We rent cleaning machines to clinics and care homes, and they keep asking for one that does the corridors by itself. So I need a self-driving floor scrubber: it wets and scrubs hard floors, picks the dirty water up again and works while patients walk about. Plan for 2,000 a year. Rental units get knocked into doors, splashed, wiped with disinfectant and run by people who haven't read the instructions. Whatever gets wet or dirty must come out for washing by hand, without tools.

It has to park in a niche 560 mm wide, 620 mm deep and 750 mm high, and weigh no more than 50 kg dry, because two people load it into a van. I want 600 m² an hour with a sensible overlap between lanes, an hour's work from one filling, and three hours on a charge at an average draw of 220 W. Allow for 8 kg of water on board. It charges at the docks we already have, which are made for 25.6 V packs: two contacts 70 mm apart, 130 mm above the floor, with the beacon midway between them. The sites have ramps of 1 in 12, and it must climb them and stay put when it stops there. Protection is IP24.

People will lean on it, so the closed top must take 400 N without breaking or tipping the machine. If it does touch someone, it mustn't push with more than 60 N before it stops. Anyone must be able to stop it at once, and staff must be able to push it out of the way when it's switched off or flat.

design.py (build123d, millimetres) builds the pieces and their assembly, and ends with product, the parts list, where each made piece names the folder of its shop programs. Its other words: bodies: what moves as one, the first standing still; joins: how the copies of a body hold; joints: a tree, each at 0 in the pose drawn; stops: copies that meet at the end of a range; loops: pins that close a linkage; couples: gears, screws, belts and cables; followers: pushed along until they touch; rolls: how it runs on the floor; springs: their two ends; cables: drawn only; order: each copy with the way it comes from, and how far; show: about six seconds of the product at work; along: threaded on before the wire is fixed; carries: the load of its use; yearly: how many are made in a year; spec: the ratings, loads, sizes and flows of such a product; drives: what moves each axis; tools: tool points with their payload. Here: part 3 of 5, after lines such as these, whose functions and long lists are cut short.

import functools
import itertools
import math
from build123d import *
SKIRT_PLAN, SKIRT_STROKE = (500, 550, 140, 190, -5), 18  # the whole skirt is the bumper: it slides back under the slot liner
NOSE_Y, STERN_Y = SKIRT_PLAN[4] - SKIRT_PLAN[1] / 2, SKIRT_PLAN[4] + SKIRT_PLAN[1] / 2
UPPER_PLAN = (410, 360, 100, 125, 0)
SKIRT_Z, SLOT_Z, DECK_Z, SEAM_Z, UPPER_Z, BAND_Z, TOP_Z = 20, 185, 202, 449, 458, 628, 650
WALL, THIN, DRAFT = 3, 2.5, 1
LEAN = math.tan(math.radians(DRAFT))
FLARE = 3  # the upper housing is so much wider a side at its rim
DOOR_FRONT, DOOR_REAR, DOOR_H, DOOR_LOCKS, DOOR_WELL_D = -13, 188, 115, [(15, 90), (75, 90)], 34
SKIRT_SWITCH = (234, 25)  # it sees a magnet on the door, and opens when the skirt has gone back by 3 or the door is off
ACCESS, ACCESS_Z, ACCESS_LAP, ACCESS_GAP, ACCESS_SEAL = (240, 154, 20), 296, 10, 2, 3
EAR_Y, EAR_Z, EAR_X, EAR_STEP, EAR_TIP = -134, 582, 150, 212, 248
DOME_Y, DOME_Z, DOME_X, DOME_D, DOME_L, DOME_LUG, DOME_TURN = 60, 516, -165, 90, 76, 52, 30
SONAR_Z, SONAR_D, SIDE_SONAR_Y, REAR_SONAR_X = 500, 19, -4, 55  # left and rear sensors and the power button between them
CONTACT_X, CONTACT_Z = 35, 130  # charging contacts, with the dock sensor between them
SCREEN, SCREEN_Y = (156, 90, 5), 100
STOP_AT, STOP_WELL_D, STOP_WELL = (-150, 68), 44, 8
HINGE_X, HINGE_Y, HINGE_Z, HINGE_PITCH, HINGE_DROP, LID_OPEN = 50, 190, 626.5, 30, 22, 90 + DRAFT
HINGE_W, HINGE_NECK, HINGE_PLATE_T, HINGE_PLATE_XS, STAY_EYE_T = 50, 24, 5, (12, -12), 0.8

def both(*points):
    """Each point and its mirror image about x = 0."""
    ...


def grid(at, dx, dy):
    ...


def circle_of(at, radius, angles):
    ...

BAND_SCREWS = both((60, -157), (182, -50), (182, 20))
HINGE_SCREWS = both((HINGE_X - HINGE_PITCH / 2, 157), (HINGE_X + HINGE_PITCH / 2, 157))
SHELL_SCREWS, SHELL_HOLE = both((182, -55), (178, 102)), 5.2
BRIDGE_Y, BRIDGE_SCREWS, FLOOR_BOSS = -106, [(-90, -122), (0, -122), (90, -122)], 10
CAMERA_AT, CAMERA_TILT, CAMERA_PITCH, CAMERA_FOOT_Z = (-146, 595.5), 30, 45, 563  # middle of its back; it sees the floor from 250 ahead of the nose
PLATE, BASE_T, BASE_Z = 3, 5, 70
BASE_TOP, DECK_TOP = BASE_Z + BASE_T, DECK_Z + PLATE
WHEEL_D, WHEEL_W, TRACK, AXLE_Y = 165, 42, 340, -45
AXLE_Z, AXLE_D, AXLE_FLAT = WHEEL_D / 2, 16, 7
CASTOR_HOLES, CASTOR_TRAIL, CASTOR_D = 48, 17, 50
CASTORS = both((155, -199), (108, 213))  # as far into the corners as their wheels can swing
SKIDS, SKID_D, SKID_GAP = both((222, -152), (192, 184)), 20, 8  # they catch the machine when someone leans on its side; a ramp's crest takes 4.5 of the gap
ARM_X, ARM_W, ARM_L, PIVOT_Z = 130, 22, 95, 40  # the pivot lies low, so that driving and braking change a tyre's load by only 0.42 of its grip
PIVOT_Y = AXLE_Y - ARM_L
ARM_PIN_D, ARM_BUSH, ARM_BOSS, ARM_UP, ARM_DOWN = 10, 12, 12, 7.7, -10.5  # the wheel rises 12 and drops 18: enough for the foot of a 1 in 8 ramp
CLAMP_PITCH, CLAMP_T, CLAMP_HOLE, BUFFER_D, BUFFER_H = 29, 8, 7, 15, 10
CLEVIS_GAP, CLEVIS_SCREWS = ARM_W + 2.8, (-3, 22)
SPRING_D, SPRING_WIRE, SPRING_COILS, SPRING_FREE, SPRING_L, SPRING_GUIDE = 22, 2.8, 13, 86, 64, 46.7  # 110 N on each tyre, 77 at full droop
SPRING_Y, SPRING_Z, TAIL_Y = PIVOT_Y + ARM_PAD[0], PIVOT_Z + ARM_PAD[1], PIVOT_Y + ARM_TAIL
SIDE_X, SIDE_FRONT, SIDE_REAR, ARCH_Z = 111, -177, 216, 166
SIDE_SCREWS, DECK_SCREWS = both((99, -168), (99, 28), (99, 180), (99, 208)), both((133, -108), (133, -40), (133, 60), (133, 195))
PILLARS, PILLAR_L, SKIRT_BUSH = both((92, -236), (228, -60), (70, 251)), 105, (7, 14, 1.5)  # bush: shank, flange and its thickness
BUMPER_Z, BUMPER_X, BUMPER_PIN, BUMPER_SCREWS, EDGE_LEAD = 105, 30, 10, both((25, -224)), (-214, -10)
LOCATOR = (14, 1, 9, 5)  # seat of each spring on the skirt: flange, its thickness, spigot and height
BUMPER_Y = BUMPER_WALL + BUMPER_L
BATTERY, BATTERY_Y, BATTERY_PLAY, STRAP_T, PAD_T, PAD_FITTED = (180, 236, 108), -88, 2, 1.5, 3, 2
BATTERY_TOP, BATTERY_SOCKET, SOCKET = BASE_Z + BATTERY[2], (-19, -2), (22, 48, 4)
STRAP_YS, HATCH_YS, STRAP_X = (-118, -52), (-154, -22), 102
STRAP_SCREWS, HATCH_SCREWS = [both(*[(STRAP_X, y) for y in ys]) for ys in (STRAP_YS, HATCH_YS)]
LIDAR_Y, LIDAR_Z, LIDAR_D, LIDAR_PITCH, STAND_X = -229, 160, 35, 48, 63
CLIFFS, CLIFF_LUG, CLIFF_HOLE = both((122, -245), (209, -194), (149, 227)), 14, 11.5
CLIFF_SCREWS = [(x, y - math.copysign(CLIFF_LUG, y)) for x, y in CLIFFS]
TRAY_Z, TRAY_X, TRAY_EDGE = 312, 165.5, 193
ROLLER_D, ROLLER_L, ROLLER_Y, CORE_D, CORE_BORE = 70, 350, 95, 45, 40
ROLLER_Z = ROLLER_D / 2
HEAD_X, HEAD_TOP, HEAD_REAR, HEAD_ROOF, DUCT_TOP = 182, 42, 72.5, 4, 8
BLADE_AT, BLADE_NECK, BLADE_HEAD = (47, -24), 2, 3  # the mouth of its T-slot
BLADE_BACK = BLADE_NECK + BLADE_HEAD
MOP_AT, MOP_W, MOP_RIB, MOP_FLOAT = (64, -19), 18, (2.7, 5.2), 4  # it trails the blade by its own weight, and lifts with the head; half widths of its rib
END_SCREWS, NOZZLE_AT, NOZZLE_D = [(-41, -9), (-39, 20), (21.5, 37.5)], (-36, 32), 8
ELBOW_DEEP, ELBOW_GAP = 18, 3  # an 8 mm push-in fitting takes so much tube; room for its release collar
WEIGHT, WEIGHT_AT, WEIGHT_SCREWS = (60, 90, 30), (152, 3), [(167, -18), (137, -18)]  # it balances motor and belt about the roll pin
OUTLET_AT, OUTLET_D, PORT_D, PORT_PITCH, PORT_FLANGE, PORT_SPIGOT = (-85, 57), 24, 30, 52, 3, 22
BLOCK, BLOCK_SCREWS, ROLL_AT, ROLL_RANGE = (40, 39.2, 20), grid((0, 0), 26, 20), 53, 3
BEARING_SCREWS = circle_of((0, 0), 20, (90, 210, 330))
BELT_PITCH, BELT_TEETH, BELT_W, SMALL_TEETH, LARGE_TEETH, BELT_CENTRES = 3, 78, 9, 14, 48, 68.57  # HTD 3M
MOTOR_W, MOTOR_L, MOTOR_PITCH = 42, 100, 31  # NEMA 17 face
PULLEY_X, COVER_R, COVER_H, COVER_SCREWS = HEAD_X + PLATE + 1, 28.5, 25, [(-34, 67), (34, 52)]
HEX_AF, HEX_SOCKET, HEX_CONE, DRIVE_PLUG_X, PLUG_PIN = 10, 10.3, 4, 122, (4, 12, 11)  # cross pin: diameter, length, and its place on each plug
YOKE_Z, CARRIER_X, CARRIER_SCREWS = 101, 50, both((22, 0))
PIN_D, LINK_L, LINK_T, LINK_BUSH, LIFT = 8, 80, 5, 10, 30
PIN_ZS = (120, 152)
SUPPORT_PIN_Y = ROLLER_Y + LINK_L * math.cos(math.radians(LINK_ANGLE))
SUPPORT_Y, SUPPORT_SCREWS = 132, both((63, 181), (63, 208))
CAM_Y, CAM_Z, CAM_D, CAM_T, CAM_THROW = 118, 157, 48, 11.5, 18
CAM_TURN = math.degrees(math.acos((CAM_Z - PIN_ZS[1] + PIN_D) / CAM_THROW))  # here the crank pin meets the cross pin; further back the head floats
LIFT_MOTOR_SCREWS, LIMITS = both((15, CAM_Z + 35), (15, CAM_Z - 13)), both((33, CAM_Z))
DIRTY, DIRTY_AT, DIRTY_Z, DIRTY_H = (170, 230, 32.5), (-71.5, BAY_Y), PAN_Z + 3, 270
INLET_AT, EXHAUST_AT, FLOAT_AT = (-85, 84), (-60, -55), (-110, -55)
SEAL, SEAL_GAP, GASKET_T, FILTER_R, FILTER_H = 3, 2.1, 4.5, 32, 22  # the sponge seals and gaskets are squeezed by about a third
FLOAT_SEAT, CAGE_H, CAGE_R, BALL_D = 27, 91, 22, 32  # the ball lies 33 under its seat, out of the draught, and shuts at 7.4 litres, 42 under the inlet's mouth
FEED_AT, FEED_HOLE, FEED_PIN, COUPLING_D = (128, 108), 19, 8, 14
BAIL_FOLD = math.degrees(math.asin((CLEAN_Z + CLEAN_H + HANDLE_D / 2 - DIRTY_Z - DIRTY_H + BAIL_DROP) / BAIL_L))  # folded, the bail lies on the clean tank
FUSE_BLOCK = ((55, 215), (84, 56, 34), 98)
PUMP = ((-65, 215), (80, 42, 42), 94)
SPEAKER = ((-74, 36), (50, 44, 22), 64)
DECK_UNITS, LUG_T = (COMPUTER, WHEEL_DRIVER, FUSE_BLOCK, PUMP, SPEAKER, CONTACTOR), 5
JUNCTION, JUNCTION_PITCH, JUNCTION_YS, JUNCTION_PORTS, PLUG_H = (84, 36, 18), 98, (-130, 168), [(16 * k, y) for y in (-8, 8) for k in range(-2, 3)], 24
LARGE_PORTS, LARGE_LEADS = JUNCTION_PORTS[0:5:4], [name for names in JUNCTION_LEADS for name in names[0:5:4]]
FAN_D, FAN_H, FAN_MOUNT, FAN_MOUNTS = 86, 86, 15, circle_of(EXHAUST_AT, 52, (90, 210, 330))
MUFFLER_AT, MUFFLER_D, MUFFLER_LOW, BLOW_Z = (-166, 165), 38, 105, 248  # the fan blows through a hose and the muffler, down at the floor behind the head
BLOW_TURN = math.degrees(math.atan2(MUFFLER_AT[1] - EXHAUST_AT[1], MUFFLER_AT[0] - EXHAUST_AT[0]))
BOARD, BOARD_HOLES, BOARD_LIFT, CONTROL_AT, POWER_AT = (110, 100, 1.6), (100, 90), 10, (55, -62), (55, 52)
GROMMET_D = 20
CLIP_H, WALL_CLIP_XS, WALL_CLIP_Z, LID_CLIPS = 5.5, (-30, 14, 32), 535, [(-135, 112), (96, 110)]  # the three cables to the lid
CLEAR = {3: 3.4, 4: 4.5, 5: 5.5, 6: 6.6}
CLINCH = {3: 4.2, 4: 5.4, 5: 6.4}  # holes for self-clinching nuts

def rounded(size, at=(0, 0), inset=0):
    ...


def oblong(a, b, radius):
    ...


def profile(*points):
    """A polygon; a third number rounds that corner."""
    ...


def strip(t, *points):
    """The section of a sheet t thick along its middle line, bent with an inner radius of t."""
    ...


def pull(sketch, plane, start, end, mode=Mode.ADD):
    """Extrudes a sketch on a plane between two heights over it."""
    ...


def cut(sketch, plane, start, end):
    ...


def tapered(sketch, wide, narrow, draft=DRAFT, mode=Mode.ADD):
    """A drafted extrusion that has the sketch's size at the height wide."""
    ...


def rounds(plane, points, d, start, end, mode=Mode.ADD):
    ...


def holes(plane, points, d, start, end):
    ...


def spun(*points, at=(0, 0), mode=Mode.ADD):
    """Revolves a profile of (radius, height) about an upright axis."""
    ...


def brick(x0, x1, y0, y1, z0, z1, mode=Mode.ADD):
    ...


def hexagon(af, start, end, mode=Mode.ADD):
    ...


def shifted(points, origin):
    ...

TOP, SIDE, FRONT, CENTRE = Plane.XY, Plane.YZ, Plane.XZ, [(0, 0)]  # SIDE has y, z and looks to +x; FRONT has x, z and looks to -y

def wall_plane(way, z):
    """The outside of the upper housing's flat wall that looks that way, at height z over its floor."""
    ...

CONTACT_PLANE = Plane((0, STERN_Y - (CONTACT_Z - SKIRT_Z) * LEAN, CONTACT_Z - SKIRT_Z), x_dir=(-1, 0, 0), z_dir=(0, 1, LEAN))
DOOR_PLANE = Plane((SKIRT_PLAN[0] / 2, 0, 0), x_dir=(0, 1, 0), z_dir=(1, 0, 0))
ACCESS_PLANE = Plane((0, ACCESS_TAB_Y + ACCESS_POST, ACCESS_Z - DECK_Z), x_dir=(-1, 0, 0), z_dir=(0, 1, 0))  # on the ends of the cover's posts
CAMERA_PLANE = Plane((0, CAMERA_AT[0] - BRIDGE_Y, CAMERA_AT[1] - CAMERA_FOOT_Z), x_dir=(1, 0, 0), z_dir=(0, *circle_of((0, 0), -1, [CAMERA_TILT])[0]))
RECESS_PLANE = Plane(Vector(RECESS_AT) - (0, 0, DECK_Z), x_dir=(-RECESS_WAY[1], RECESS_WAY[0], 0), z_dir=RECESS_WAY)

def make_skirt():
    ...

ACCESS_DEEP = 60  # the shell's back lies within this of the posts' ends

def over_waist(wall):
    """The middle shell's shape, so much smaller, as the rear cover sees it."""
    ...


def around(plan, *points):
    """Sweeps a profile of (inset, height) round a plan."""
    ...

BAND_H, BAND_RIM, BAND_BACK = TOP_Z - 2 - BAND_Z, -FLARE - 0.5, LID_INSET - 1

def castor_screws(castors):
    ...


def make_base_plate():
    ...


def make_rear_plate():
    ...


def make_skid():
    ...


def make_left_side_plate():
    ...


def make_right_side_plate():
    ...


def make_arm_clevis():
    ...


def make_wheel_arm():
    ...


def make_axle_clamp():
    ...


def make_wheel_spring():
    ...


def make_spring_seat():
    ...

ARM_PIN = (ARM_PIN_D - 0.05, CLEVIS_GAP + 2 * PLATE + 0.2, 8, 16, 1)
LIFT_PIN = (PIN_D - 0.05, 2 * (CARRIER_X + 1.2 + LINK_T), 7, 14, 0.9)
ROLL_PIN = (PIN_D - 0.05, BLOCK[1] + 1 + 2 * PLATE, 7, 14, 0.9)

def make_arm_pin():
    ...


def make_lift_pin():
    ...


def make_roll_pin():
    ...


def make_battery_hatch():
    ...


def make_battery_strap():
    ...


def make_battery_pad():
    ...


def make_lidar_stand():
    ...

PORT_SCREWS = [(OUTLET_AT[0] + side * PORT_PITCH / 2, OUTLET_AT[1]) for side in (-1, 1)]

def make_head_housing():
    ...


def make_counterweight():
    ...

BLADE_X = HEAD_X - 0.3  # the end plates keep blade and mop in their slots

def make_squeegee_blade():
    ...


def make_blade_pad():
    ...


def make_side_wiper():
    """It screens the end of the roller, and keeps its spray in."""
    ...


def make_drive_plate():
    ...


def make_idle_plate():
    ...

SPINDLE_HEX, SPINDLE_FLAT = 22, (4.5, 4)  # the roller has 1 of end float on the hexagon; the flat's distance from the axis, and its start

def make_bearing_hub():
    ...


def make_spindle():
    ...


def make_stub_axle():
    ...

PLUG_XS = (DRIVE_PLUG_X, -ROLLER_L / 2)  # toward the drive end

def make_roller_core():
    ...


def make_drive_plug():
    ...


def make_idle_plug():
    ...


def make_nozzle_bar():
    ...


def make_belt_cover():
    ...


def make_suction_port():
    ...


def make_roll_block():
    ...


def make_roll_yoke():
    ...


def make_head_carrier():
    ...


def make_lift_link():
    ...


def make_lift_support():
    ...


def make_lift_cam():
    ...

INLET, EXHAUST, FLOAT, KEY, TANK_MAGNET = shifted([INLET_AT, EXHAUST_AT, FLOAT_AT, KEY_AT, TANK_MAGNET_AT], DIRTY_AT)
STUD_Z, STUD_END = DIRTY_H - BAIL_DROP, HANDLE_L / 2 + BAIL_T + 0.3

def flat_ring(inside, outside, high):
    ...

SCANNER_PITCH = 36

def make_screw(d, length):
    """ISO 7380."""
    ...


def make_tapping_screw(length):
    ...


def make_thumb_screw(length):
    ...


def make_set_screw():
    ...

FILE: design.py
def make_crank_pin():
    with BuildPart() as pin:
        spun((0, -11), (3, -11), (3, 0), (PIN_D / 2, 0), (PIN_D / 2, 30), (6.5, 30), (6.5, 35.5), (0, 35.5))
        hexagon(4, 32, 35.5, Mode.SUBTRACT)
    return pin.part


def make_nut(high):
    with BuildPart() as nut:
        hexagon(10, 0, high)
        holes(TOP, CENTRE, 6, 0, high)
    return nut.part


@functools.cache
def make_clinch_nut(d):
    body, high = {3: (6.3, 1.5), 4: (7.9, 2), 5: (8.7, 2)}[d]
    with BuildPart() as nut:
        spun((d / 2, -0.9), (CLINCH[d] / 2, -0.9), (CLINCH[d] / 2, 0), (body / 2, 0), (body / 2, high), (d / 2, high))
    return nut.part


def make_stay_eye():
    with BuildPart() as eye:
        rounds(TOP, CENTRE, 9, 0, STAY_EYE_T)
        brick(-2, 2, 0, 9, 0, STAY_EYE_T)
        rounds(FRONT, [(0, 1.8)], 3.6, -15, -7)  # swaged on the cord
        holes(TOP, CENTRE, 4.2, 0, STAY_EYE_T)
    return eye.part


def make_cable_clip():
    with BuildPart() as clip:
        pull(rounded((14, 14, 2)), TOP, 0, 1.5)
        pull(rounded((7.5, CLIP_H + 3, 1), (0, CLIP_H / 2 + 2)), FRONT, -4, 4)
        holes(FRONT, [(0, CLIP_H)], 4, -4, 4)
    return clip.part


def make_ring_terminal():
    with BuildPart() as terminal:
        rounds(TOP, CENTRE, 12, 0, 1)
        brick(-2.5, 2.5, 0, 12, 0, 1)
        rounds(FRONT, [(0, 3)], 6, -22, -10)
        holes(TOP, CENTRE, 6.4, 0, 1)
    return terminal.part


@functools.cache
def make_clip(groove, outside, thick):
    with BuildPart() as clip:
        add(flat_ring(groove, outside, thick))
        cut(profile((0, -0.42 * groove), (outside, -0.6 * groove), (outside, 0.6 * groove), (0, 0.42 * groove)), TOP, 0, thick)
    return clip.part


@functools.cache
def make_bush(bore, outside, length, flange):
    with BuildPart() as bush:
        spun((bore / 2 + 0.02, 1 - length), (outside / 2 - 0.3, 1 - length), (outside / 2, 1.8 - length), (outside / 2, 0), (flange / 2, 0), (flange / 2, 1), (bore / 2 + 0.02, 1))
    return bush.part


@functools.cache
def make_standoff(d, length, stud, deep):
    with BuildPart() as standoff:
        hexagon({3: 5.5, 4: 7}[d], 0, length)
        rounds(TOP, CENTRE, d, -stud, 0)
        holes(TOP, CENTRE, d, length - deep, length)
    return standoff.part


def make_buffer(high, stud, deep=0):
    with BuildPart() as buffer:
        rounds(TOP, CENTRE, BUFFER_D, 0, high)
        rounds(TOP, CENTRE, 4, -stud, 0)
        if deep:
            holes(TOP, CENTRE, 4, high - deep, high)
    return buffer.part


def make_castor_plate():
    with BuildPart() as plate:
        pull(rounded((60, 60, 5)), TOP, -2, 0)
        holes(TOP, grid((0, 0), CASTOR_HOLES, CASTOR_HOLES), 6.2, -2, 0)
        spun((0, -2), (16, -2), (18.4, -5.6), (4, -5.6), (4, -12.2), (5.8, -12.2), (3.6, -14), (0, -14))  # upper race and king pin
        spun((0, 0), (15, 0), (12, -3), (0, -3), mode=Mode.SUBTRACT)
    return plate.part


CASTOR_AXLE = (-CASTOR_TRAIL, CASTOR_D / 2 - BASE_Z)


def make_castor_fork():
    x, z = CASTOR_AXLE
    with BuildPart() as fork:
        pull(strip(2, (-13.5, -60), (-13.5, -11), (13.5, -11), (13.5, -60)), SIDE, -40, 40)
        pull(profile((-20, -10), (x - 9, z - 8, 7), (x + 5, z - 8, 7), (20, -18), (20, -10)), FRONT, -20, 20, Mode.INTERSECT)
        spun((0, -10), (20, -10), (18.4, -6), (0, -6))  # lower race
        holes(TOP, CENTRE, 8.2, -12, -6)
        rounds(FRONT, [CASTOR_AXLE], 6, -14.5, 14.5)
        rounds(FRONT, [CASTOR_AXLE], 10, 14.5, 18.4)
        rounds(FRONT, [CASTOR_AXLE], 10, -18.4, -14.5)
    return fork.part


def make_castor_wheel():
    half = [(3.1, 12.3), (7.4, 12.3), (7.4, 4), (16.5, 4), (16.5, 10), (CASTOR_D / 2, 10, 3.2)]
    with BuildPart() as wheel:
        spun(*[(p[0], -p[1], *p[2:]) for p in half], *half[::-1])
    return wheel.part


HUB_SHOULDER = ARM_X + ARM_W / 2 - TRACK / 2
HUB_BEARINGS = (-21, 8)


def make_hub_stator():
    end = HUB_SHOULDER - ARM_W
    with BuildPart() as stator:
        spun((0, end), (AXLE_D / 2, end), (AXLE_D / 2, HUB_SHOULDER), (11, HUB_SHOULDER), (11, -21), (8.5, -21), (8.5, -11), (11, -11), (11, -2), (36, -2), (36, -12), (56, -12),
             (56, 12), (36, 12), (36, 2), (11, 2), (11, 8), (8.5, 8), (8.5, 18), (0, 18))
        for turn in range(0, 360, 20):
            cut(Rot(0, 0, turn) * profile((42, -1), (57, -2), (57, 2), (42, 1)), TOP, -12, 12)  # slots between the wound teeth
        brick(-9, 9, AXLE_FLAT, 9, end, HUB_SHOULDER, Mode.SUBTRACT)
    return stator.part


def make_hub_brake():
    with BuildPart() as brake:  # magnet body, springs, armature and lining as one ring
        spun((22.2, 2), (35.8, 2), (35.8, 16.8), (22.2, 16.8))
    return brake.part


def make_hub_rotor():
    half = WHEEL_W / 2
    with BuildPart() as rotor:
        spun((17.55, -half), (67, -half), (67, half), (24, half), (20, half + 1.5), (0, half + 1.5), (0, 19), (17.55, 19), (17.55, 8), (22, 8), (22, 17), (60, 17), (60, 12), (56.6, 12),
             (56.6, -12), (60, -12), (60, -17), (22, -17), (22, -11), (17.55, -11))
    return rotor.part


def make_tyre():
    half = WHEEL_W / 2
    with BuildPart() as tyre:
        spun((67, -half), (AXLE_Z, -half, 8), (AXLE_Z, half, 8), (67, half))
        for z in (-7, 7):
            spun((AXLE_Z - 2, z - 1), (AXLE_Z, z - 1.5), (AXLE_Z, z + 1.5), (AXLE_Z - 2, z + 1), mode=Mode.SUBTRACT)
    return tyre.part


def make_lift_gearbox():
    with BuildPart() as gearbox:
        pull(rounded((40, 58, 3), (0, 11)), TOP, -33, 0)
        rounds(TOP, CENTRE, 13, 0, 1)
        holes(TOP, CENTRE, 8.1, -33, 1)
        holes(TOP, shifted(LIFT_MOTOR_SCREWS, (0, CAM_Z)), 4, -6, 0)
    return gearbox.part


def make_lift_motor():
    with BuildPart() as motor:
        rounds(FRONT, [(0, -16.5)], 31.5, -92, -40)
        rounds(FRONT, [(0, -16.5)], 10, -94.4, -92)
        for x in (-11, 11):
            brick(x - 0.25, x + 0.25, 92, 100, -18, -15)
    return motor.part


def make_lift_shaft():
    with BuildPart() as shaft:
        rounds(TOP, CENTRE, 8, -33, 15)
        brick(-4, 4, 3, 4, 3, 15, Mode.SUBTRACT)
    return shaft.part


def make_limit_switch():
    with BuildPart() as switch:
        pull(rounded((14, 22, 2)), TOP, 0, 12)
        holes(TOP, CENTRE, 3.2, 0, 12)
    return switch.part


def make_roller_motor():
    with BuildPart() as motor:
        pull(rounded((MOTOR_W, MOTOR_W, 5)), TOP, -MOTOR_L, 0)
        rounds(TOP, CENTRE, 22, 0, 2)
        holes(TOP, CENTRE, 5.1, -MOTOR_L + 4, 2)
        holes(TOP, CENTRE, 22.6, -MOTOR_L + 14, -12)
        holes(TOP, grid((0, 0), MOTOR_PITCH, MOTOR_PITCH), 3, -6, 0)
    return motor.part


def make_roller_rotor():
    with BuildPart() as rotor:
        rounds(TOP, CENTRE, 5, -MOTOR_L + 5, 24)
        rounds(TOP, CENTRE, 22, -MOTOR_L + 15, -13)
        brick(2, 3, -3, 3, 4, 24, Mode.SUBTRACT)
    return rotor.part


PULLEY_HUB, PULLEY_FLANGE, PULLEY_FACE = 7, 1.2, 10.3
SMALL_PULLEY, LARGE_PULLEY = (SMALL_TEETH, 5, 12, 18), (LARGE_TEETH, 10, 28, 49)  # teeth, bore, hub, flange


def pitch_radius(teeth):
    return teeth * BELT_PITCH / (2 * math.pi)


def make_pulley(teeth, bore, hub, flange):
    radius, low = pitch_radius(teeth) - 0.38, PULLEY_HUB + PULLEY_FLANGE
    high = low + PULLEY_FACE
    with BuildPart() as pulley:
        spun((bore / 2, 0), (hub / 2, 0), (hub / 2, PULLEY_HUB), (flange / 2, PULLEY_HUB), (flange / 2, low), (radius, low), (radius, high), (flange / 2, high), (flange / 2, high + PULLEY_FLANGE), (bore / 2, high + PULLEY_FLANGE))
        holes(TOP, circle_of((0, 0), radius - 0.3, [360 * k / teeth for k in range(teeth)]), 1.96, low, high)
        holes(SIDE, [(0, PULLEY_HUB / 2)], 3, 0, hub)
    return pulley.part


def make_pulley_screw(length):
    with BuildPart() as screw:
        rounds(TOP, CENTRE, 3, -length, 0)
        hexagon(1.5, -1.5, 0, Mode.SUBTRACT)
    return screw.part


def make_belt():
    def loop(offset):
        large, small = pitch_radius(LARGE_TEETH) + offset, pitch_radius(SMALL_TEETH) + offset
        sin = (large - small) / BELT_CENTRES
        cos = math.sqrt(1 - sin * sin)
        a, b = (large * cos, large * sin), (small * cos, BELT_CENTRES + small * sin)
        with BuildSketch(mode=Mode.PRIVATE) as shape:
            with BuildLine():
                Line(a, b)
                ThreePointArc(b, (0, BELT_CENTRES + small), (-b[0], b[1]))
                Line((-b[0], b[1]), (-a[0], a[1]))
                ThreePointArc((-a[0], a[1]), (0, -large), a)
            make_face()
        return shape.sketch

    with BuildPart() as belt:
        pull(loop(0.8), TOP, -BELT_W / 2, BELT_W / 2)
        cut(loop(-0.38), TOP, -BELT_W / 2, BELT_W / 2)
    return belt.part


ELBOW_BRANCH = ELBOW_DEEP + 3


def make_feed_elbow():
    with BuildPart() as elbow:
        rounds(TOP, CENTRE, 13, 0, ELBOW_BRANCH + 6)
        rounds(FRONT, [(0, ELBOW_BRANCH)], 11, -20, 0)
        holes(TOP, CENTRE, NOZZLE_D, 0, ELBOW_DEEP)
        holes(TOP, CENTRE, 4, 0, ELBOW_BRANCH + 2.5)
        holes(FRONT, [(0, ELBOW_BRANCH)], 4, -20, 0)
    return elbow.part


def make_plain(d, high):
    with BuildPart() as piece:
        rounds(TOP, CENTRE, d, 0, high)
    return piece.part


def make_battery():
    plug = (BATTERY_SOCKET[0], BATTERY_SOCKET[1] - BATTERY_Y)
    with BuildPart() as battery:
        pull(rounded((*BATTERY[:2], 8)), TOP, 0, BATTERY[2])
        fillet(battery.edges().group_by(Axis.Z)[-1], 4)
        tapered(rounded(SOCKET, plug, 2.4), BATTERY[2], BATTERY[2] + 16, 1.5)  # blind-mate plug: power, switch line and the BMS's bus
        for y in (-22, 22):
            cut(rounded((100, 28, 8), (0, y)), TOP, 0, 26)  # the handle, let into its underside
        cut(rounded((100, 30, 8)), TOP, 8, 26)
    return battery.part


def make_battery_socket():
    """It snaps into the deck, and the pack finds it on its way in."""
    low = BATTERY_TOP + 2 - DECK_Z
    with BuildPart() as socket:
        pull(rounded(SOCKET), TOP, low, PLATE + 14)
        pull(rounded(SOCKET, inset=-3), TOP, PLATE, PLATE + 2)
        for side in (1, -1):
            pull(profile((side * SOCKET[0] / 2, -9), (side * (SOCKET[0] / 2 + 1.6), -0.1), (side * SOCKET[0] / 2, -0.1)), FRONT, -8, 8)
        cut(rounded(SOCKET, inset=2.3), TOP, low, low + 15)
        tapered(rounded(SOCKET, inset=0.3), low, low + 2.2, 40, Mode.SUBTRACT)
    return socket.part


def make_mop_pad():
    (neck, head), low = MOP_RIB, -ROLLER_Z - MOP_AT[1]
    half = [(MOP_W / 2, low, 4), (MOP_W / 2, -MOP_FLOAT), (neck, -MOP_FLOAT), (neck, BLADE_NECK), (head, BLADE_NECK), (head, BLADE_BACK)]
    with BuildPart() as pad:
        pull(profile(*half, *[(-p[0], *p[1:]) for p in half[::-1]]), SIDE, -BLADE_X, BLADE_X)
    return pad.part


def make_spring_locator():
    flange, t, spigot, high = LOCATOR
    with BuildPart() as locator:
        spun((0, 0), (flange / 2, 0), (flange / 2, t), (spigot / 2, t), (spigot / 2, high - 2), (spigot / 2 - 1.5, high), (0, high))
    return locator.part


def make_cover_seal():
    with BuildPart() as seal:
        pull(rounded(ACCESS, inset=1 - ACCESS_LAP), TOP, -ACCESS_DEEP, ACCESS_DEEP)
        cut(rounded(ACCESS, inset=-1), TOP, -ACCESS_DEEP, ACCESS_DEEP)
        add(over_waist(-ACCESS_GAP), mode=Mode.INTERSECT)
        add(over_waist(ACCESS_SEAL - ACCESS_GAP), mode=Mode.SUBTRACT)  # as it is when free
    return seal.part


def edge_trim(gap, mode):
    with BuildPart() as edge:
        around(SKIRT_PLAN, (-1.5, -5, 2.5), (4.5, -5, 2), (4.5, 4), (WALL - 0.2, 4), (WALL, 0), (0, 0), (0.3, 4), (-1.5, 4, 1))
        brick(0, SKIRT_PLAN[0], DOOR_FRONT + gap, DOOR_REAR - gap, -6, 6, mode)
    return edge.part


def make_safety_edge():
    return edge_trim(0, Mode.SUBTRACT)


def make_door_edge():
    return edge_trim(1, Mode.INTERSECT)


def make_skirt_bush():
    shank, flange, t = SKIRT_BUSH
    high = SLOT_Z - BASE_TOP - PILLAR_L
    with BuildPart() as bush:
        spun((2.1, 0), (flange / 2, 0), (flange / 2, t), (shank / 2, t), (shank / 2, high), (2.1, high))
    return bush.part


def make_light_strip():
    back = BAND_BACK - THIN
    with BuildPart() as light:
        around(UPPER_PLAN, (back - 1.7, 4), (back + 0.28, 4), (back + 0.1, 12), (back - 1.9, 12))
    return light.part


def make_lidar_base():
    with BuildPart() as lidar:
        pull(rounded((38, 38, 8)), TOP, 0, 20)
        pull(oblong(*both((LIDAR_PITCH / 2, 0)), 4.5), TOP, 0, 4)
        rounds(TOP, CENTRE, LIDAR_D, 20, 28)
        holes(TOP, both((LIDAR_PITCH / 2, 0)), 3.2, 0, 4)
    return lidar.part


def make_lidar_window():
    with BuildPart() as window:
        spun((0, 28), (LIDAR_D / 2, 28), (LIDAR_D / 2, 41, 1), (0, 41))
    return window.part


def make_scanner():
    with BuildPart() as scanner:
        spun((0, 0), (32, 0), (32, 38), (27, 40), (27, 66, 25), (0, 66))
        holes(TOP, grid((0, 0), SCANNER_PITCH, SCANNER_PITCH), 3, 0, 7)
    return scanner.part


def make_camera():
    with BuildPart() as camera:
        pull(rounded((72, 28, 10)), TOP, 0, 25)
        holes(TOP, [(-22, 0), (0, 0), (22, 0)], 11, 24, 25)
        holes(TOP, both((CAMERA_PITCH / 2, 0)), 4, 0, 9)
    return camera.part


def make_range_sensor():
    with BuildPart() as sensor:
        pull(rounded((28, 16, 4)), TOP, -12, 0)
        holes(TOP, both((4.5, 0)), 7, -0.5, 0)
    return sensor.part


def make_tank_sensor():
    with BuildPart() as sensor:
        tapered(rounded((28, 20, 5)), 0, 7, 20)
    return sensor.part


def make_reed_switch():
    with BuildPart() as switch:
        tapered(rounded((16, 24, 2)), 0, 6, 10)
    return switch.part


def make_cliff_sensor():
    with BuildPart() as sensor:
        pull(rounded((18, 18, 3)), TOP, 0, 16)
        pull(oblong((0, 0), (0, CLIFF_LUG), 4.5), TOP, 0, 4)
        rounds(TOP, CENTRE, 11, -4, 0)
        holes(TOP, [(0, CLIFF_LUG)], 3.2, 0, 4)
    return sensor.part


def make_snap_in(rise, deep):
    """An ultrasonic sensor or a push button: a bezel, a barrel and a barb all round it behind the wall."""
    radius = SONAR_D / 2
    with BuildPart() as sensor:
        spun((0, -deep), (radius - 0.5, -deep), (radius - 0.5, -9), (radius + 0.6, -WALL - 0.1), (radius, -WALL - 0.1), (radius, 0), (radius + 2, 0), (radius + 1.5, rise), (radius - 2, rise), (radius - 2, rise - 0.4), (0, rise - 0.4))
    return sensor.part


def make_screen():
    with BuildPart() as screen:
        pull(rounded(SCREEN), TOP, 0, 1.5)
        pull(rounded(SCREEN, inset=4.5), TOP, -13, 0)
    return screen.part


def make_stop_body():
    with BuildPart() as body:
        spun((0, -9.5), (8, -9.5), (8, 0), (10, 0), (10, 5, 1.2), (5.05, 5), (5.05, -5), (0, -5))
    return body.part


def make_stop_contacts():
    with BuildPart() as contacts:
        pull(rounded((20, 20, 2)), TOP, -15.5, -9.5)
        brick(-8.8, 8.8, -8.9, 8.9, -28, -15.5)
        for x, y in grid((0, 0), 8.8, 13):
            brick(x - 1.4, x + 1.4, y - 0.25, y + 0.25, -34, -28)
    return contacts.part


def make_stop_head():
    with BuildPart() as head:
        spun((0, -1), (5, -1), (5, 9), (10, 9), (10, 13), (15, 13, 1), (15, 27, 5), (0, 27))
    return head.part


HINGE_GAP = HINGE_Y - UPPER_PLAN[1] / 2 - FLARE


def make_hinge_leaf():
    with BuildPart() as leaf:
        brick(-HINGE_W / 2, HINGE_W / 2, -HINGE_GAP, 3.5 - HINGE_GAP, -32, -6)
        for knuckle in ((-HINGE_W / 2, -HINGE_NECK / 2 - 0.2), (HINGE_NECK / 2 + 0.2, HINGE_W / 2)):
            rounds(SIDE, CENTRE, 11, *knuckle)
            brick(*knuckle, -HINGE_GAP, 0, -8, -2)
        rounds(SIDE, CENTRE, 5, -HINGE_W / 2, HINGE_W / 2)
        holes(FRONT, both((HINGE_PITCH / 2, -HINGE_DROP)), CLEAR[4], 0, 10)
    return leaf.part

def make_hinge_arm():
    reach, half = HINGE_SCREWS[0][1] - HINGE_Y, HINGE_NECK / 2
    with BuildPart() as arm:
        rounds(SIDE, CENTRE, 11, -half, half)
        brick(-half, half, reach, 0, -1.5, 1.5)
        pull(rounded((HINGE_PITCH + 12, 18, 4), (0, reach)), TOP, -1.5, 1.5)
        brick(-half, half, 0, 9, 3.5 - HINGE_GAP, 0)  # the stop
        holes(SIDE, CENTRE, 5.1, -half, half)
        holes(TOP, both((HINGE_PITCH / 2, reach)), CLEAR[3], -1.5, 1.5)
    return arm.part


def make_deck_unit(at, size, pitch, fins=0):
    width, length, high = size
    with BuildPart() as unit:
        pull(rounded((width, length, 4)), TOP, 0, high)
        pull(rounded((pitch + 12, 20, 4)), TOP, 0, LUG_T)
        holes(TOP, both((pitch / 2, 0)), CLEAR[4], 0, LUG_T)
        for k in range(fins):
            x = (k - (fins - 1) / 2) * 9
            brick(x - 2.5, x + 2.5, -length / 2, length / 2, high - 7, high, Mode.SUBTRACT)
    return unit.part


def make_fuse_block():
    _, (width, length, high), _ = FUSE_BLOCK
    with BuildPart() as block:  # the fuses stand under its snap-on cover
        add(make_deck_unit(FUSE_BLOCK[0], (width, length, high - 10), FUSE_BLOCK[2]))
        tapered(rounded((width - 4, 26, 3), (0, length / 2 - 15)), high - 10, high, 5)
    return block.part


def make_pump():
    _, (length, width, high), pitch = PUMP
    with BuildPart() as pump:
        pull(rounded((pitch + 12, 30, 4)), TOP, 0, LUG_T)
        brick(-length / 2, -6, -width / 2, width / 2, 0, high)
        rounds(SIDE, [(0, high / 2)], 34, -6, length / 2)
        rounds(TOP, [(-23, -11), (-23, 11)], 5, high, high + 10)  # hose barbs
        holes(TOP, both((pitch / 2, 0)), CLEAR[4], 0, LUG_T)
    return pump.part


def make_junction_block():
    high = JUNCTION[2]
    with BuildPart() as block:
        add(make_deck_unit((0, 0), JUNCTION, JUNCTION_PITCH))
        holes(TOP, JUNCTION_PORTS, 8, high - 8, high)
        holes(TOP, LARGE_PORTS, 12, high - 8, high)
    return block.part


def make_lead_plug(d):
    radius = d / 2
    with BuildPart() as plug:
        spun((0, -7.5), (radius - 0.5, -7.5), (radius, -7), (radius, 0), (radius + 1.5, 0), (radius + 1.5, 14), (3.2, PLUG_H), (0, PLUG_H))
    return plug.part


BLOW_SPIGOT = (FAN_D / 2, FAN_D / 2 + PORT_SPIGOT)


def blow_plane(z, way=1):
    """It looks from the fan to the muffler, or back."""
    return Plane((0, 0, z), z_dir=(*circle_of((0, 0), way, [BLOW_TURN])[0], 0))


def make_fan():
    feet, radius, outlet = shifted(FAN_MOUNTS, EXHAUST_AT), FAN_D / 2, blow_plane(BLOW_Z - DECK_TOP - FAN_MOUNT)
    with BuildPart() as fan:
        for foot in feet:
            pull(oblong((0, 0), foot, 8), TOP, 0, 4)
        spun((0, 0), (radius - 6, 0), (radius - 6, 48), (radius, 52), (radius, FAN_H - 16, 5), (24, FAN_H - 10), (24, FAN_H), (0, FAN_H))
        rounds(outlet, CENTRE, PORT_D, 0, BLOW_SPIGOT[1])
        holes(TOP, CENTRE, PORT_D + 1, FAN_H - 24, FAN_H)  # inlet
        holes(outlet, CENTRE, PORT_D - 4, 30, BLOW_SPIGOT[1])
        holes(TOP, feet, CLEAR[4], 0, 4)
    return fan.part


MUFFLER_SPIGOT = (MUFFLER_D / 2 + 2, MUFFLER_D / 2 + 2 + PORT_SPIGOT)


def make_muffler():
    radius, low, high = MUFFLER_D / 2, MUFFLER_LOW - DECK_Z, BLOW_Z - DECK_Z
    with BuildPart() as muffler:
        spun((0, low), (radius, low), (radius, -8), (radius + 0.8, -0.1), (radius, -0.1), (radius, PLATE), (radius + 3, PLATE), (radius + 3, PLATE + 2), (radius, PLATE + 2), (radius, high + radius, 3), (0, high + radius))
        rounds(blow_plane(high, -1), CENTRE, PORT_D, 0, MUFFLER_SPIGOT[1])
        holes(TOP, CENTRE, PORT_D - 2, low, high + 15)
        holes(blow_plane(high, -1), CENTRE, PORT_D - 4, 0, MUFFLER_SPIGOT[1])
    return muffler.part


def make_tank_seal():
    with BuildPart() as seal:
        pull(rounded(DIRTY, inset=-0.5), TOP, SEAL_GAP - SEAL, SEAL_GAP)
        cut(rounded(DIRTY, inset=WALL + 0.5), TOP, -SEAL, SEAL)
    return seal.part


def make_filter_seal():
    with BuildPart() as seal:
        pull(oblong(FLOAT, EXHAUST, FILTER_R - THIN + 0.4), TOP, -5, -1)
        cut(oblong(FLOAT, EXHAUST, FILTER_R - THIN - 1.7), TOP, -5, -1)
    return seal.part


def make_cable_bush():
    radius = CLIFF_HOLE / 2 - 0.05
    with BuildPart() as bush:
        spun((4, -2.5), (radius - 0.5, -2.5), (radius + 0.5, 0), (radius, 0), (radius, BASE_T), (radius + 1.5, BASE_T), (radius + 1.5, BASE_T + 1.2, 0.5), (4, BASE_T + 1.2))
    return bush.part


def make_grommet():
    radius = GROMMET_D / 2
    with BuildPart() as grommet:  # its bore closes on the cable; drawn at its widest
        spun((3.6, -1.5), (radius + 0.8, -1.5), (radius + 0.8, 0), (radius, 0), (radius, PLATE), (radius + 2.5, PLATE), (radius + 2.5, PLATE + 1.5, 0.7), (3.6, PLATE + 1.5))
    return grommet.part


def make_tank_bushing():
    bore, radius = COUPLING_D / 2 - 0.5, FEED_HOLE / 2
    with BuildPart() as bushing:
        spun((bore, -2), (radius + 2, -2), (radius + 2, 0), (radius, 0), (radius, WALL), (radius + 0.8, WALL), (radius - 0.5, WALL + 3), (bore, WALL + 3))
    return bushing.part


def make_speaker():
    with BuildPart() as speaker:
        add(make_deck_unit(*SPEAKER))
        spun((0, 0), (17, 0), (5, 6), (0, 4), mode=Mode.SUBTRACT)  # the cone sounds down through the deck
    return speaker.part


def make_float_ball():
    with BuildPart() as ball:
        Sphere(BALL_D / 2)
    return ball.part


def make_tank_valve():
    bore = FEED_PIN / 2
    with BuildPart() as valve:  # the pan's pin pushes its poppet open; poppet, spring and O-ring aren't drawn
        spun((bore + 2, -5), (10, -5), (10, -2), (COUPLING_D / 2, -2), (COUPLING_D / 2, WALL + 3), (COUPLING_D / 2 + 0.5, WALL + 3), (6, 16), (2, 16), (2, 11), (bore, 11), (bore, -2))
    return valve.part


def make_water_sensor():
    with BuildPart() as sensor:
        spun((2, -32), (3, -32), (3, -24), (7, -24), (7, 0), (FEED_PIN / 2, 0), (FEED_PIN / 2, -12), (2, -12))
    return sensor.part


# ---------------------------------------------------------------- places
UP, DOWN, LEFT, RIGHT, AFT, FORE = (0, 0, 1), (0, 0, -1), (1, 0, 0), (-1, 0, 0), (0, 1, 0), (0, -1, 0)  # the robot's own left is +x
FACING = {UP: (1, 0, 0), DOWN: (1, 0, 0), LEFT: (0, 1, 0), RIGHT: (0, -1, 0), AFT: (-1, 0, 0), FORE: (1, 0, 0)}
SIDES = ((1, LEFT, RIGHT), (-1, RIGHT, LEFT))  # sign, outward, inward


def at(x, y, z, way=UP):
    return Plane((x, y, z), x_dir=FACING[way], z_dir=way).location


def on(points, z, way=UP):
    return [at(x, y, z, way) for x, y in points]


def in_head(x, points=CENTRE, way=RIGHT):
    """So far toward the drive end."""
    return [at(-x, ROLLER_Y + u, ROLLER_Z + w, way) for u, w in points]


def copies(piece, places):
    return [place * piece for place in places]


def skirt_inset(z):
    """Of the inside of its wall."""
    return WALL + (z - SKIRT_Z) * LEAN


def clips(pins, grip):
    """Both clips of each pin; they go on from above."""
    return [at(*(Vector(middle) + Vector(way) * grip / 2), way) * Rot(0, 0, -90) for middle, ways in pins for way in ways]


HEAD, UPPER = Pos(0, ROLLER_Y, ROLLER_Z), Pos(0, 0, UPPER_Z)
NOZZLE_PLACE = HEAD * Pos(0, *NOZZLE_AT) * Rot(48, 0, 0)  # the jets aim at the roller's axis
BRACKET_Z, MOTOR_AT = UPPER_Z + WALL + FLOOR_BOSS, [(0, BELT_CENTRES)]
CASTOR_PLACES = [Pos(x, y, BASE_Z) * Rot(0, 0, -90) for x, y in CASTORS]
HUBS = [at(side * TRACK / 2, AXLE_Y, AXLE_Z, out) for side, out, _ in SIDES]
PIVOTS = both((ARM_X, PIVOT_Y, PIVOT_Z))
CLAMP_Z = AXLE_Z + AXLE_FLAT
SUPPORT_PINS = [(0, SUPPORT_PIN_Y, z + LIFT / 2) for z in PIN_ZS]
CARRIER_PINS = [(0, ROLLER_Y, z) for z in PIN_ZS]
ROLL_CENTRE = (0, ROLLER_Y, ROLLER_Z + ROLL_AT)
LINK_X = CARRIER_X + 1.1
LINKS = [(side, inward, k) for k in (0, 1) for side, _, inward in SIDES]
LINK_PLACES = [Plane((side * (LINK_X + LINK_T / 2) - LINK_T / 2, *SUPPORT_PINS[k][1:]), x_dir=Vector(CARRIER_PINS[k]) - Vector(SUPPORT_PINS[k]), z_dir=LEFT).location for side, _, k in LINKS]
LIFT_MOTOR, CAM_PLACE = at(0, SUPPORT_Y + PLATE, CAM_Z, FORE), at(0, CAM_Y + CAM_T, CAM_Z, FORE) * Rot(0, 0, CAM_TURN)
EARS = [at(side * EAR_X, EAR_Y, EAR_Z, out) for side, out, _ in SIDES]
DOME = at(DOME_X, DOME_Y, DOME_Z, RIGHT)
RECESS_PLACE = Pos(0, 0, DECK_Z) * RECESS_PLANE.location
CONTACTS = [Pos(0, 0, SKIRT_Z) * CONTACT_PLANE.location * Pos(x, 0) for x, in both((CONTACT_X,))]
HINGES = [Pos(x, HINGE_Y, HINGE_Z) for x, in both((HINGE_X,))]
TILT = Rot(-DRAFT, 0, 0)
STOP = Pos(*STOP_AT, TOP_Z - STOP_WELL)
OUTLET = (OUTLET_AT[0], ROLLER_Y + OUTLET_AT[1])
SPIGOT_ROOTS = [Pos(*OUTLET, ROLLER_Z + DUCT_TOP + PORT_FLANGE), at(*INLET_AT, TRAY_Z - PLATE - 3, DOWN),
                Pos(*EXHAUST_AT) * blow_plane(BLOW_Z).offset(BLOW_SPIGOT[0]).location, Pos(*MUFFLER_AT) * blow_plane(BLOW_Z, -1).offset(MUFFLER_SPIGOT[0]).location]
DOOR, REAR_COVER = Pos(0, 0, SKIRT_Z) * DOOR_PLANE.location, Pos(0, 0, DECK_Z) * ACCESS_PLANE.location
BUMPER_SPRINGS, SKIRT_MAGNET_Z = [at(x, BUMPER_Y, BUMPER_Z, FORE) for x, in both((BUMPER_X,))], BASE_TOP + 6
CAMERA_FOOT = Pos(0, BRIDGE_Y, CAMERA_FOOT_Z)
CAMERA, CAMERA_XS = CAMERA_FOOT * CAMERA_PLANE.location, (CAMERA_PITCH / 2, -CAMERA_PITCH / 2)
PLUG_Z = TRAY_Z + JUNCTION[2]
RIM_Z, BOARD_Z = DIRTY_Z + DIRTY_H, DECK_TOP + BOARD_LIFT
CLEVIS_PLACES = both(*[(ARM_X, PIVOT_Y + y) for y in CLEVIS_SCREWS])
CARRIER_PLACES = [(x, ROLLER_Y + y) for x, y in CARRIER_SCREWS]
BAIL = at(*DIRTY_AT, DIRTY_Z + STUD_Z, FORE) * Rot(0, 0, BAIL_FOLD)
STUD_ENDS = [at(DIRTY_AT[0], DIRTY_AT[1] + way[1] * STUD_END, DIRTY_Z + STUD_Z, way) for way in (FORE, AFT)]
WALL_CLIPS = [UPPER * wall_plane((0, 1), WALL_CLIP_Z - UPPER_Z).location * at(-x, 0, -WALL, DOWN) for x in WALL_CLIP_XS]
STAY_EYES = [at(*SHELL_SCREWS[0], UPPER_Z + WALL), at(*BAND_SCREWS[4], BAND_Z, DOWN)]

if __name__ == "__main__":
    m3x8, m4x8, m4x10, m4x25, m5x8, m5x16, m6x16 = [make_screw(*size) for size in ((3, 8), (4, 8), (4, 10), (4, 25), (5, 8), (5, 16), (6, 16))]
    short_tapping, long_tapping, range_sensor = make_tapping_screw(9.5), make_tapping_screw(13), make_range_sensor()
    assembly = Compound(children=[
        Pos(0, 0, BASE_Z) * make_base_plate(),  # Base plate-1
        Pos(0, 0, BASE_Z) * make_rear_plate(),  # Rear plate-1
        *copies(make_castor_plate(), CASTOR_PLACES),  # Castor plate
        *copies(make_castor_fork(), CASTOR_PLACES),  # Castor fork
        *copies(make_castor_wheel(), [p * at(CASTOR_AXLE[0], 0, CASTOR_AXLE[1], FORE) for p in CASTOR_PLACES]),  # Castor wheel
        *copies(m5x8, on(castor_screws(CASTORS), BASE_Z - 2, DOWN)),  # Castor screw
        *copies(make_skid(), on(SKIDS, BASE_Z)),  # Skid
        *copies(m5x16, on(SKIDS, BASE_TOP)),  # Skid screw
        *copies(make_cliff_sensor(), [Pos(x, y, BASE_TOP) * Rot(0, 0, 180 * (y > 0)) for x, y in CLIFFS]),  # Cliff sensor
        *copies(m3x8, on(CLIFF_SCREWS, BASE_TOP + 4)),  # Cliff sensor screw
        Pos(*EDGE_LEAD, BASE_Z) * make_cable_bush(),  # Cable bush-1
        Pos(0, BATTERY_Y, BASE_Z - PLATE) * make_battery_hatch(),  # Battery hatch-1
        *copies(m5x8, on(HATCH_SCREWS, BASE_Z - PLATE, DOWN)),  # Hatch screw
        Pos(0, BATTERY_Y, BASE_Z) * make_battery(),  # Battery-1
        *copies(make_battery_strap(), on([(0, y) for y in STRAP_YS], BASE_TOP)),  # Battery strap
        *copies(make_battery_pad(), on([(0, y) for y in STRAP_YS], BATTERY_TOP + PAD_FITTED - PAD_T)),  # Battery pad
        *copies(m5x8, on(STRAP_SCREWS, BASE_TOP + STRAP_T)),  # Strap screw
        Pos(0, LIDAR_Y, BASE_TOP) * make_lidar_stand(),  # Lidar stand-1
        *copies(make_clinch_nut(3), on(both((LIDAR_PITCH / 2, LIDAR_Y)), LIDAR_Z - 2, DOWN)),  # Stand nut
        *copies(m4x8, on(both((STAND_X, LIDAR_Y)), BASE_TOP + 2)),  # Stand screw
        Pos(0, LIDAR_Y, LIDAR_Z) * make_lidar_base(),  # Lidar base-1
        Pos(0, LIDAR_Y, LIDAR_Z) * make_lidar_window(),  # Lidar head-1
        *copies(m3x8, on(both((LIDAR_PITCH / 2, LIDAR_Y)), LIDAR_Z + 4)),  # Lidar screw

        *copies(make_arm_clevis(), [Pos(p) for p in PIVOTS]),  # Arm clevis
        *copies(make_clinch_nut(5), on(CLEVIS_PLACES, BASE_Z - PLATE, DOWN)),  # Clevis nut
        *copies(make_screw(5, 10), on(CLEVIS_PLACES, BASE_TOP)),  # Clevis screw
        *copies(make_wheel_arm(), [Pos(p) for p in PIVOTS]),  # Wheel arm
        *copies(make_bush(ARM_PIN_D, ARM_BUSH, 10, 18), [at(x + side * ARM_W / 2, y, z, out) for x, y, z in PIVOTS for side, out, _ in SIDES]),  # Arm bush
        *copies(make_arm_pin(), [at(*p, LEFT) for p in PIVOTS]),  # Arm pin
        *copies(make_clip(*ARM_PIN[2:]), clips([(p, (LEFT, RIGHT)) for p in PIVOTS], ARM_PIN[1])),  # Arm clip
        *copies(make_hub_stator(), HUBS),  # Hub motor stator
        *copies(flat_ring(17, 35, 10), [hub * Pos(0, 0, z) for hub in HUBS for z in HUB_BEARINGS]),  # Hub motor bearing
        *copies(make_hub_brake(), HUBS),  # Hub motor brake
        *copies(make_hub_rotor(), HUBS),  # Hub motor rotor
        *copies(make_tyre(), HUBS),  # Tyre
        *copies(make_axle_clamp(), on(both((ARM_X, AXLE_Y)), CLAMP_Z)),  # Axle clamp
        *copies(make_screw(6, 20), on([(x, y + side * CLAMP_PITCH / 2) for x, y in both((ARM_X, AXLE_Y)) for side in (-1, 1)], CLAMP_Z + CLAMP_T)),  # Clamp screw
        *copies(make_buffer(BUFFER_H, 6), on(both((ARM_X, SPRING_Y)), SPRING_Z) + on(both((ARM_X, TAIL_Y)), BASE_TOP)),  # Arm buffer
        *copies(make_wheel_spring(), on(both((ARM_X, SPRING_Y)), SPRING_Z)),  # Wheel spring
        *copies(make_spring_seat(), on(both((ARM_X, SPRING_Y)), SPRING_Z + SPRING_L)),  # Spring seat
        Pos(SIDE_X, 0, BASE_TOP) * make_left_side_plate(),  # Left side plate-1
        Pos(-SIDE_X, 0, BASE_TOP) * make_right_side_plate(),  # Right side plate-1
        *copies(make_clinch_nut(5), on(DECK_SCREWS, DECK_Z - PLATE, DOWN)),  # Side plate nut
        *copies(m5x16, on(both((ARM_X, SPRING_Y)), DECK_Z)),  # Seat screw
        *copies(m5x8, on(SIDE_SCREWS, BASE_TOP + PLATE)),  # Side plate screw

        HEAD * make_head_housing(),  # Head housing-1
        HEAD * Pos(*WEIGHT_AT, HEAD_TOP) * make_counterweight(),  # Counterweight-1
        *copies(make_screw(5, 12), [HEAD * p for p in on(WEIGHT_SCREWS, HEAD_TOP - HEAD_ROOF, DOWN)]),  # Weight screw
        HEAD * Pos(0, *BLADE_AT) * make_squeegee_blade(),  # Squeegee blade-1
        HEAD * Pos(0, *BLADE_AT) * Pos(0, 0, BLADE_BACK) * make_blade_pad(),  # Blade pad-1
        HEAD * Pos(0, *MOP_AT) * make_mop_pad(),  # Dust mop-1
        HEAD * Pos(-HEAD_X - PLATE, 0, 0) * make_drive_plate(),  # Drive plate-1
        *copies(make_side_wiper(), in_head(HEAD_X) + in_head(-HEAD_X, way=LEFT)),  # Side wiper
        *copies(make_clinch_nut(4), in_head(HEAD_X, COVER_SCREWS, LEFT)),  # Cover nut
        *copies(m4x10, in_head(HEAD_X + PLATE, END_SCREWS)),  # Drive plate screw
        *copies(make_bearing_hub(), in_head(HEAD_X)),  # Bearing hub
        *copies(m4x8, in_head(HEAD_X + PLATE, BEARING_SCREWS)),  # Hub screw
        *copies(flat_ring(15.2, 26, 8), in_head(HEAD_X - 16) + in_head(HEAD_X - 8)),  # Spindle bearing outer
        *copies(flat_ring(10, 15.1, 8), in_head(HEAD_X - 16) + in_head(HEAD_X - 8)),  # Spindle bearing inner
        *copies(flat_ring(14, 24, 7), in_head(HEAD_X - 25.5)),  # Spindle seal
        *copies(make_spindle(), in_head(HEAD_X)),  # Spindle
        *copies(flat_ring(10.1, 14, PULLEY_X - HEAD_X), in_head(HEAD_X)),  # Pulley spacer
        *copies(make_pulley(*LARGE_PULLEY), in_head(PULLEY_X)),  # Roller pulley
        *copies(make_pulley_screw(8), in_head(PULLEY_X + PULLEY_HUB / 2, [(-SPINDLE_FLAT[0] - 8, 0)], FORE)),  # Roller pulley screw
        *copies(make_roller_motor(), in_head(HEAD_X, MOTOR_AT)),  # Roller motor
        *copies(make_roller_rotor(), in_head(HEAD_X, MOTOR_AT)),  # Roller motor rotor
        *copies(m3x8, in_head(HEAD_X + PLATE, grid(MOTOR_AT[0], MOTOR_PITCH, MOTOR_PITCH))),  # Roller motor screw
        *copies(make_pulley(*SMALL_PULLEY), in_head(PULLEY_X, MOTOR_AT)),  # Motor pulley
        *copies(make_pulley_screw(4), in_head(PULLEY_X + PULLEY_HUB / 2, [(-6, BELT_CENTRES)], FORE)),  # Motor pulley screw
        *copies(make_belt(), in_head(PULLEY_X + PULLEY_HUB + PULLEY_FLANGE + PULLEY_FACE / 2)),  # Belt
        *copies(make_belt_cover(), in_head(HEAD_X + PLATE)),  # Belt cover
        *copies(m4x8, in_head(HEAD_X + PLATE + THIN, COVER_SCREWS)),  # Cover screw
        *copies(make_roller_core(), in_head(0)),  # Roller core
        *copies(flat_ring(CORE_D, ROLLER_D, ROLLER_L), in_head(-ROLLER_L / 2)),  # Roller sleeve
        *copies(make_drive_plug(), in_head(DRIVE_PLUG_X)),  # Drive plug
        *copies(make_idle_plug(), in_head(-ROLLER_L / 2)),  # Idle plug
        *copies(make_plain(*PLUG_PIN[:2]), [p for x in PLUG_XS for p in in_head(x + PLUG_PIN[2], [(PLUG_PIN[1] + 0.2 - CORE_D / 2, 0)], FORE)]),  # Plug pin
        *copies(flat_ring(12.6, 22, 7), in_head(-ROLLER_L / 2 - 2)),  # Idle bearing outer
        *copies(flat_ring(8, 12.5, 7), in_head(-ROLLER_L / 2 - 2)),  # Idle bearing inner
        *copies(make_stub_axle(), in_head(-HEAD_X)),  # Stub axle
        *copies(m4x10, in_head(-HEAD_X - PLATE, way=LEFT)),  # Stub screw
        HEAD * Pos(HEAD_X, 0, 0) * make_idle_plate(),  # Idle plate-1
        *copies(make_thumb_screw(10), in_head(-HEAD_X - PLATE, END_SCREWS, LEFT)),  # Idle plate screw
        NOZZLE_PLACE * make_nozzle_bar(),  # Nozzle bar-1
        *copies(make_plain(NOZZLE_D - 2.1, 6), in_head(-HEAD_X - PLATE, [NOZZLE_AT])),  # Nozzle plug
        *copies(make_feed_elbow(), in_head(HEAD_X + PLATE + ELBOW_GAP, [NOZZLE_AT])),  # Feed elbow
        Pos(*OUTLET, ROLLER_Z + DUCT_TOP) * make_suction_port(),  # Suction port-1
        *copies(m4x8, [HEAD * p for p in on(PORT_SCREWS, DUCT_TOP + PORT_FLANGE)]),  # Port screw
        *copies(flat_ring(PORT_D - 1, PORT_D + 6, PORT_SPIGOT - 3), [p * Pos(0, 0, 3) for p in SPIGOT_ROOTS]),  # Hose cuff
        *copies(flat_ring(PORT_D + 5.2, PORT_D + 6.6, 7), [p * Pos(0, 0, 8) for p in SPIGOT_ROOTS]),  # Hose clamp
        HEAD * Pos(0, 0, HEAD_TOP) * make_roll_block(),  # Roll block-1
        *copies(make_screw(4, 25), [HEAD * p for p in on(BLOCK_SCREWS, HEAD_TOP + BLOCK[2])]),  # Roll block screw

        Pos(0, ROLLER_Y, YOKE_Z) * make_roll_yoke(),  # Roll yoke-1
        *copies(make_clinch_nut(4), on(CARRIER_PLACES, YOKE_Z, DOWN)),  # Yoke nut
        at(*ROLL_CENTRE, FORE) * make_roll_pin(),  # Roll pin-1
        Pos(0, ROLLER_Y, YOKE_Z + PLATE) * make_head_carrier(),  # Head carrier-1
        *copies(m4x8, on(CARRIER_PLACES, YOKE_Z + 2 * PLATE)),  # Carrier screw
        *copies(make_lift_pin(), [at(*p, LEFT) for p in CARRIER_PINS + SUPPORT_PINS]),  # Lift pin
        *copies(make_clip(*LIFT_PIN[2:]), clips([(p, (LEFT, RIGHT)) for p in CARRIER_PINS + SUPPORT_PINS], LIFT_PIN[1]) + clips([(ROLL_CENTRE, (FORE, AFT))], ROLL_PIN[1])),  # Lift clip
        *copies(make_lift_link(), LINK_PLACES),  # Lift link
        *copies(make_bush(PIN_D, LINK_BUSH, 5.5, 15), [at(side * LINK_X, *pins[k][1:], inward) for side, inward, k in LINKS for pins in (CARRIER_PINS, SUPPORT_PINS)]),  # Link bush
        Pos(0, SUPPORT_Y, BASE_TOP) * make_lift_support(),  # Lift support-1
        *copies(m5x8, on(SUPPORT_SCREWS, BASE_TOP + PLATE)),  # Support screw
        LIFT_MOTOR * make_lift_gearbox(),  # Lift gearbox-1
        LIFT_MOTOR * make_lift_motor(),  # Lift motor-1
        LIFT_MOTOR * Rot(0, 0, CAM_TURN) * make_lift_shaft(),  # Lift motor shaft-1
        *copies(m4x8, [at(x, SUPPORT_Y, z, FORE) for x, z in LIFT_MOTOR_SCREWS]),  # Lift motor screw
        CAM_PLACE * make_lift_cam(),  # Lift cam-1
        CAM_PLACE * at(0, 19, CAM_T / 2, AFT) * make_set_screw(),  # Cam set screw-1
        CAM_PLACE * Pos(0, -CAM_THROW, CAM_T) * make_crank_pin(),  # Crank pin-1
        CAM_PLACE * at(CAM_D / 2 - 3.5, 0, CAM_T / 2, LEFT) * make_plain(6, 3),  # Cam magnet-1
        *copies(make_limit_switch(), [at(x, SUPPORT_Y, z, FORE) for x, z in LIMITS] + [at(*SKIRT_SWITCH, BASE_TOP)]),  # Limit switch
        *copies(make_screw(3, 16), [at(x, SUPPORT_Y - 12, z, FORE) for x, z in LIMITS] + [at(*SKIRT_SWITCH, BASE_TOP + 12)]),  # Limit switch screw

        *copies(make_standoff(4, PILLAR_L, 8, 13), on(PILLARS, BASE_TOP)),  # Skirt pillar
        *copies(make_skirt_bush(), on(PILLARS, BASE_TOP + PILLAR_L)),  # Skirt bush
        Pos(0, 0, SKIRT_Z) * make_skirt(),  # Skirt-1
        Pos(0, 0, SKIRT_Z) * make_safety_edge(),  # Bumper edge-1
        *copies(make_spring_locator(), [at(x, NOSE_Y + skirt_inset(BUMPER_Z), BUMPER_Z, AFT) * Rot(DRAFT, 0, 0) for x, in both((BUMPER_X,))]),  # Spring locator
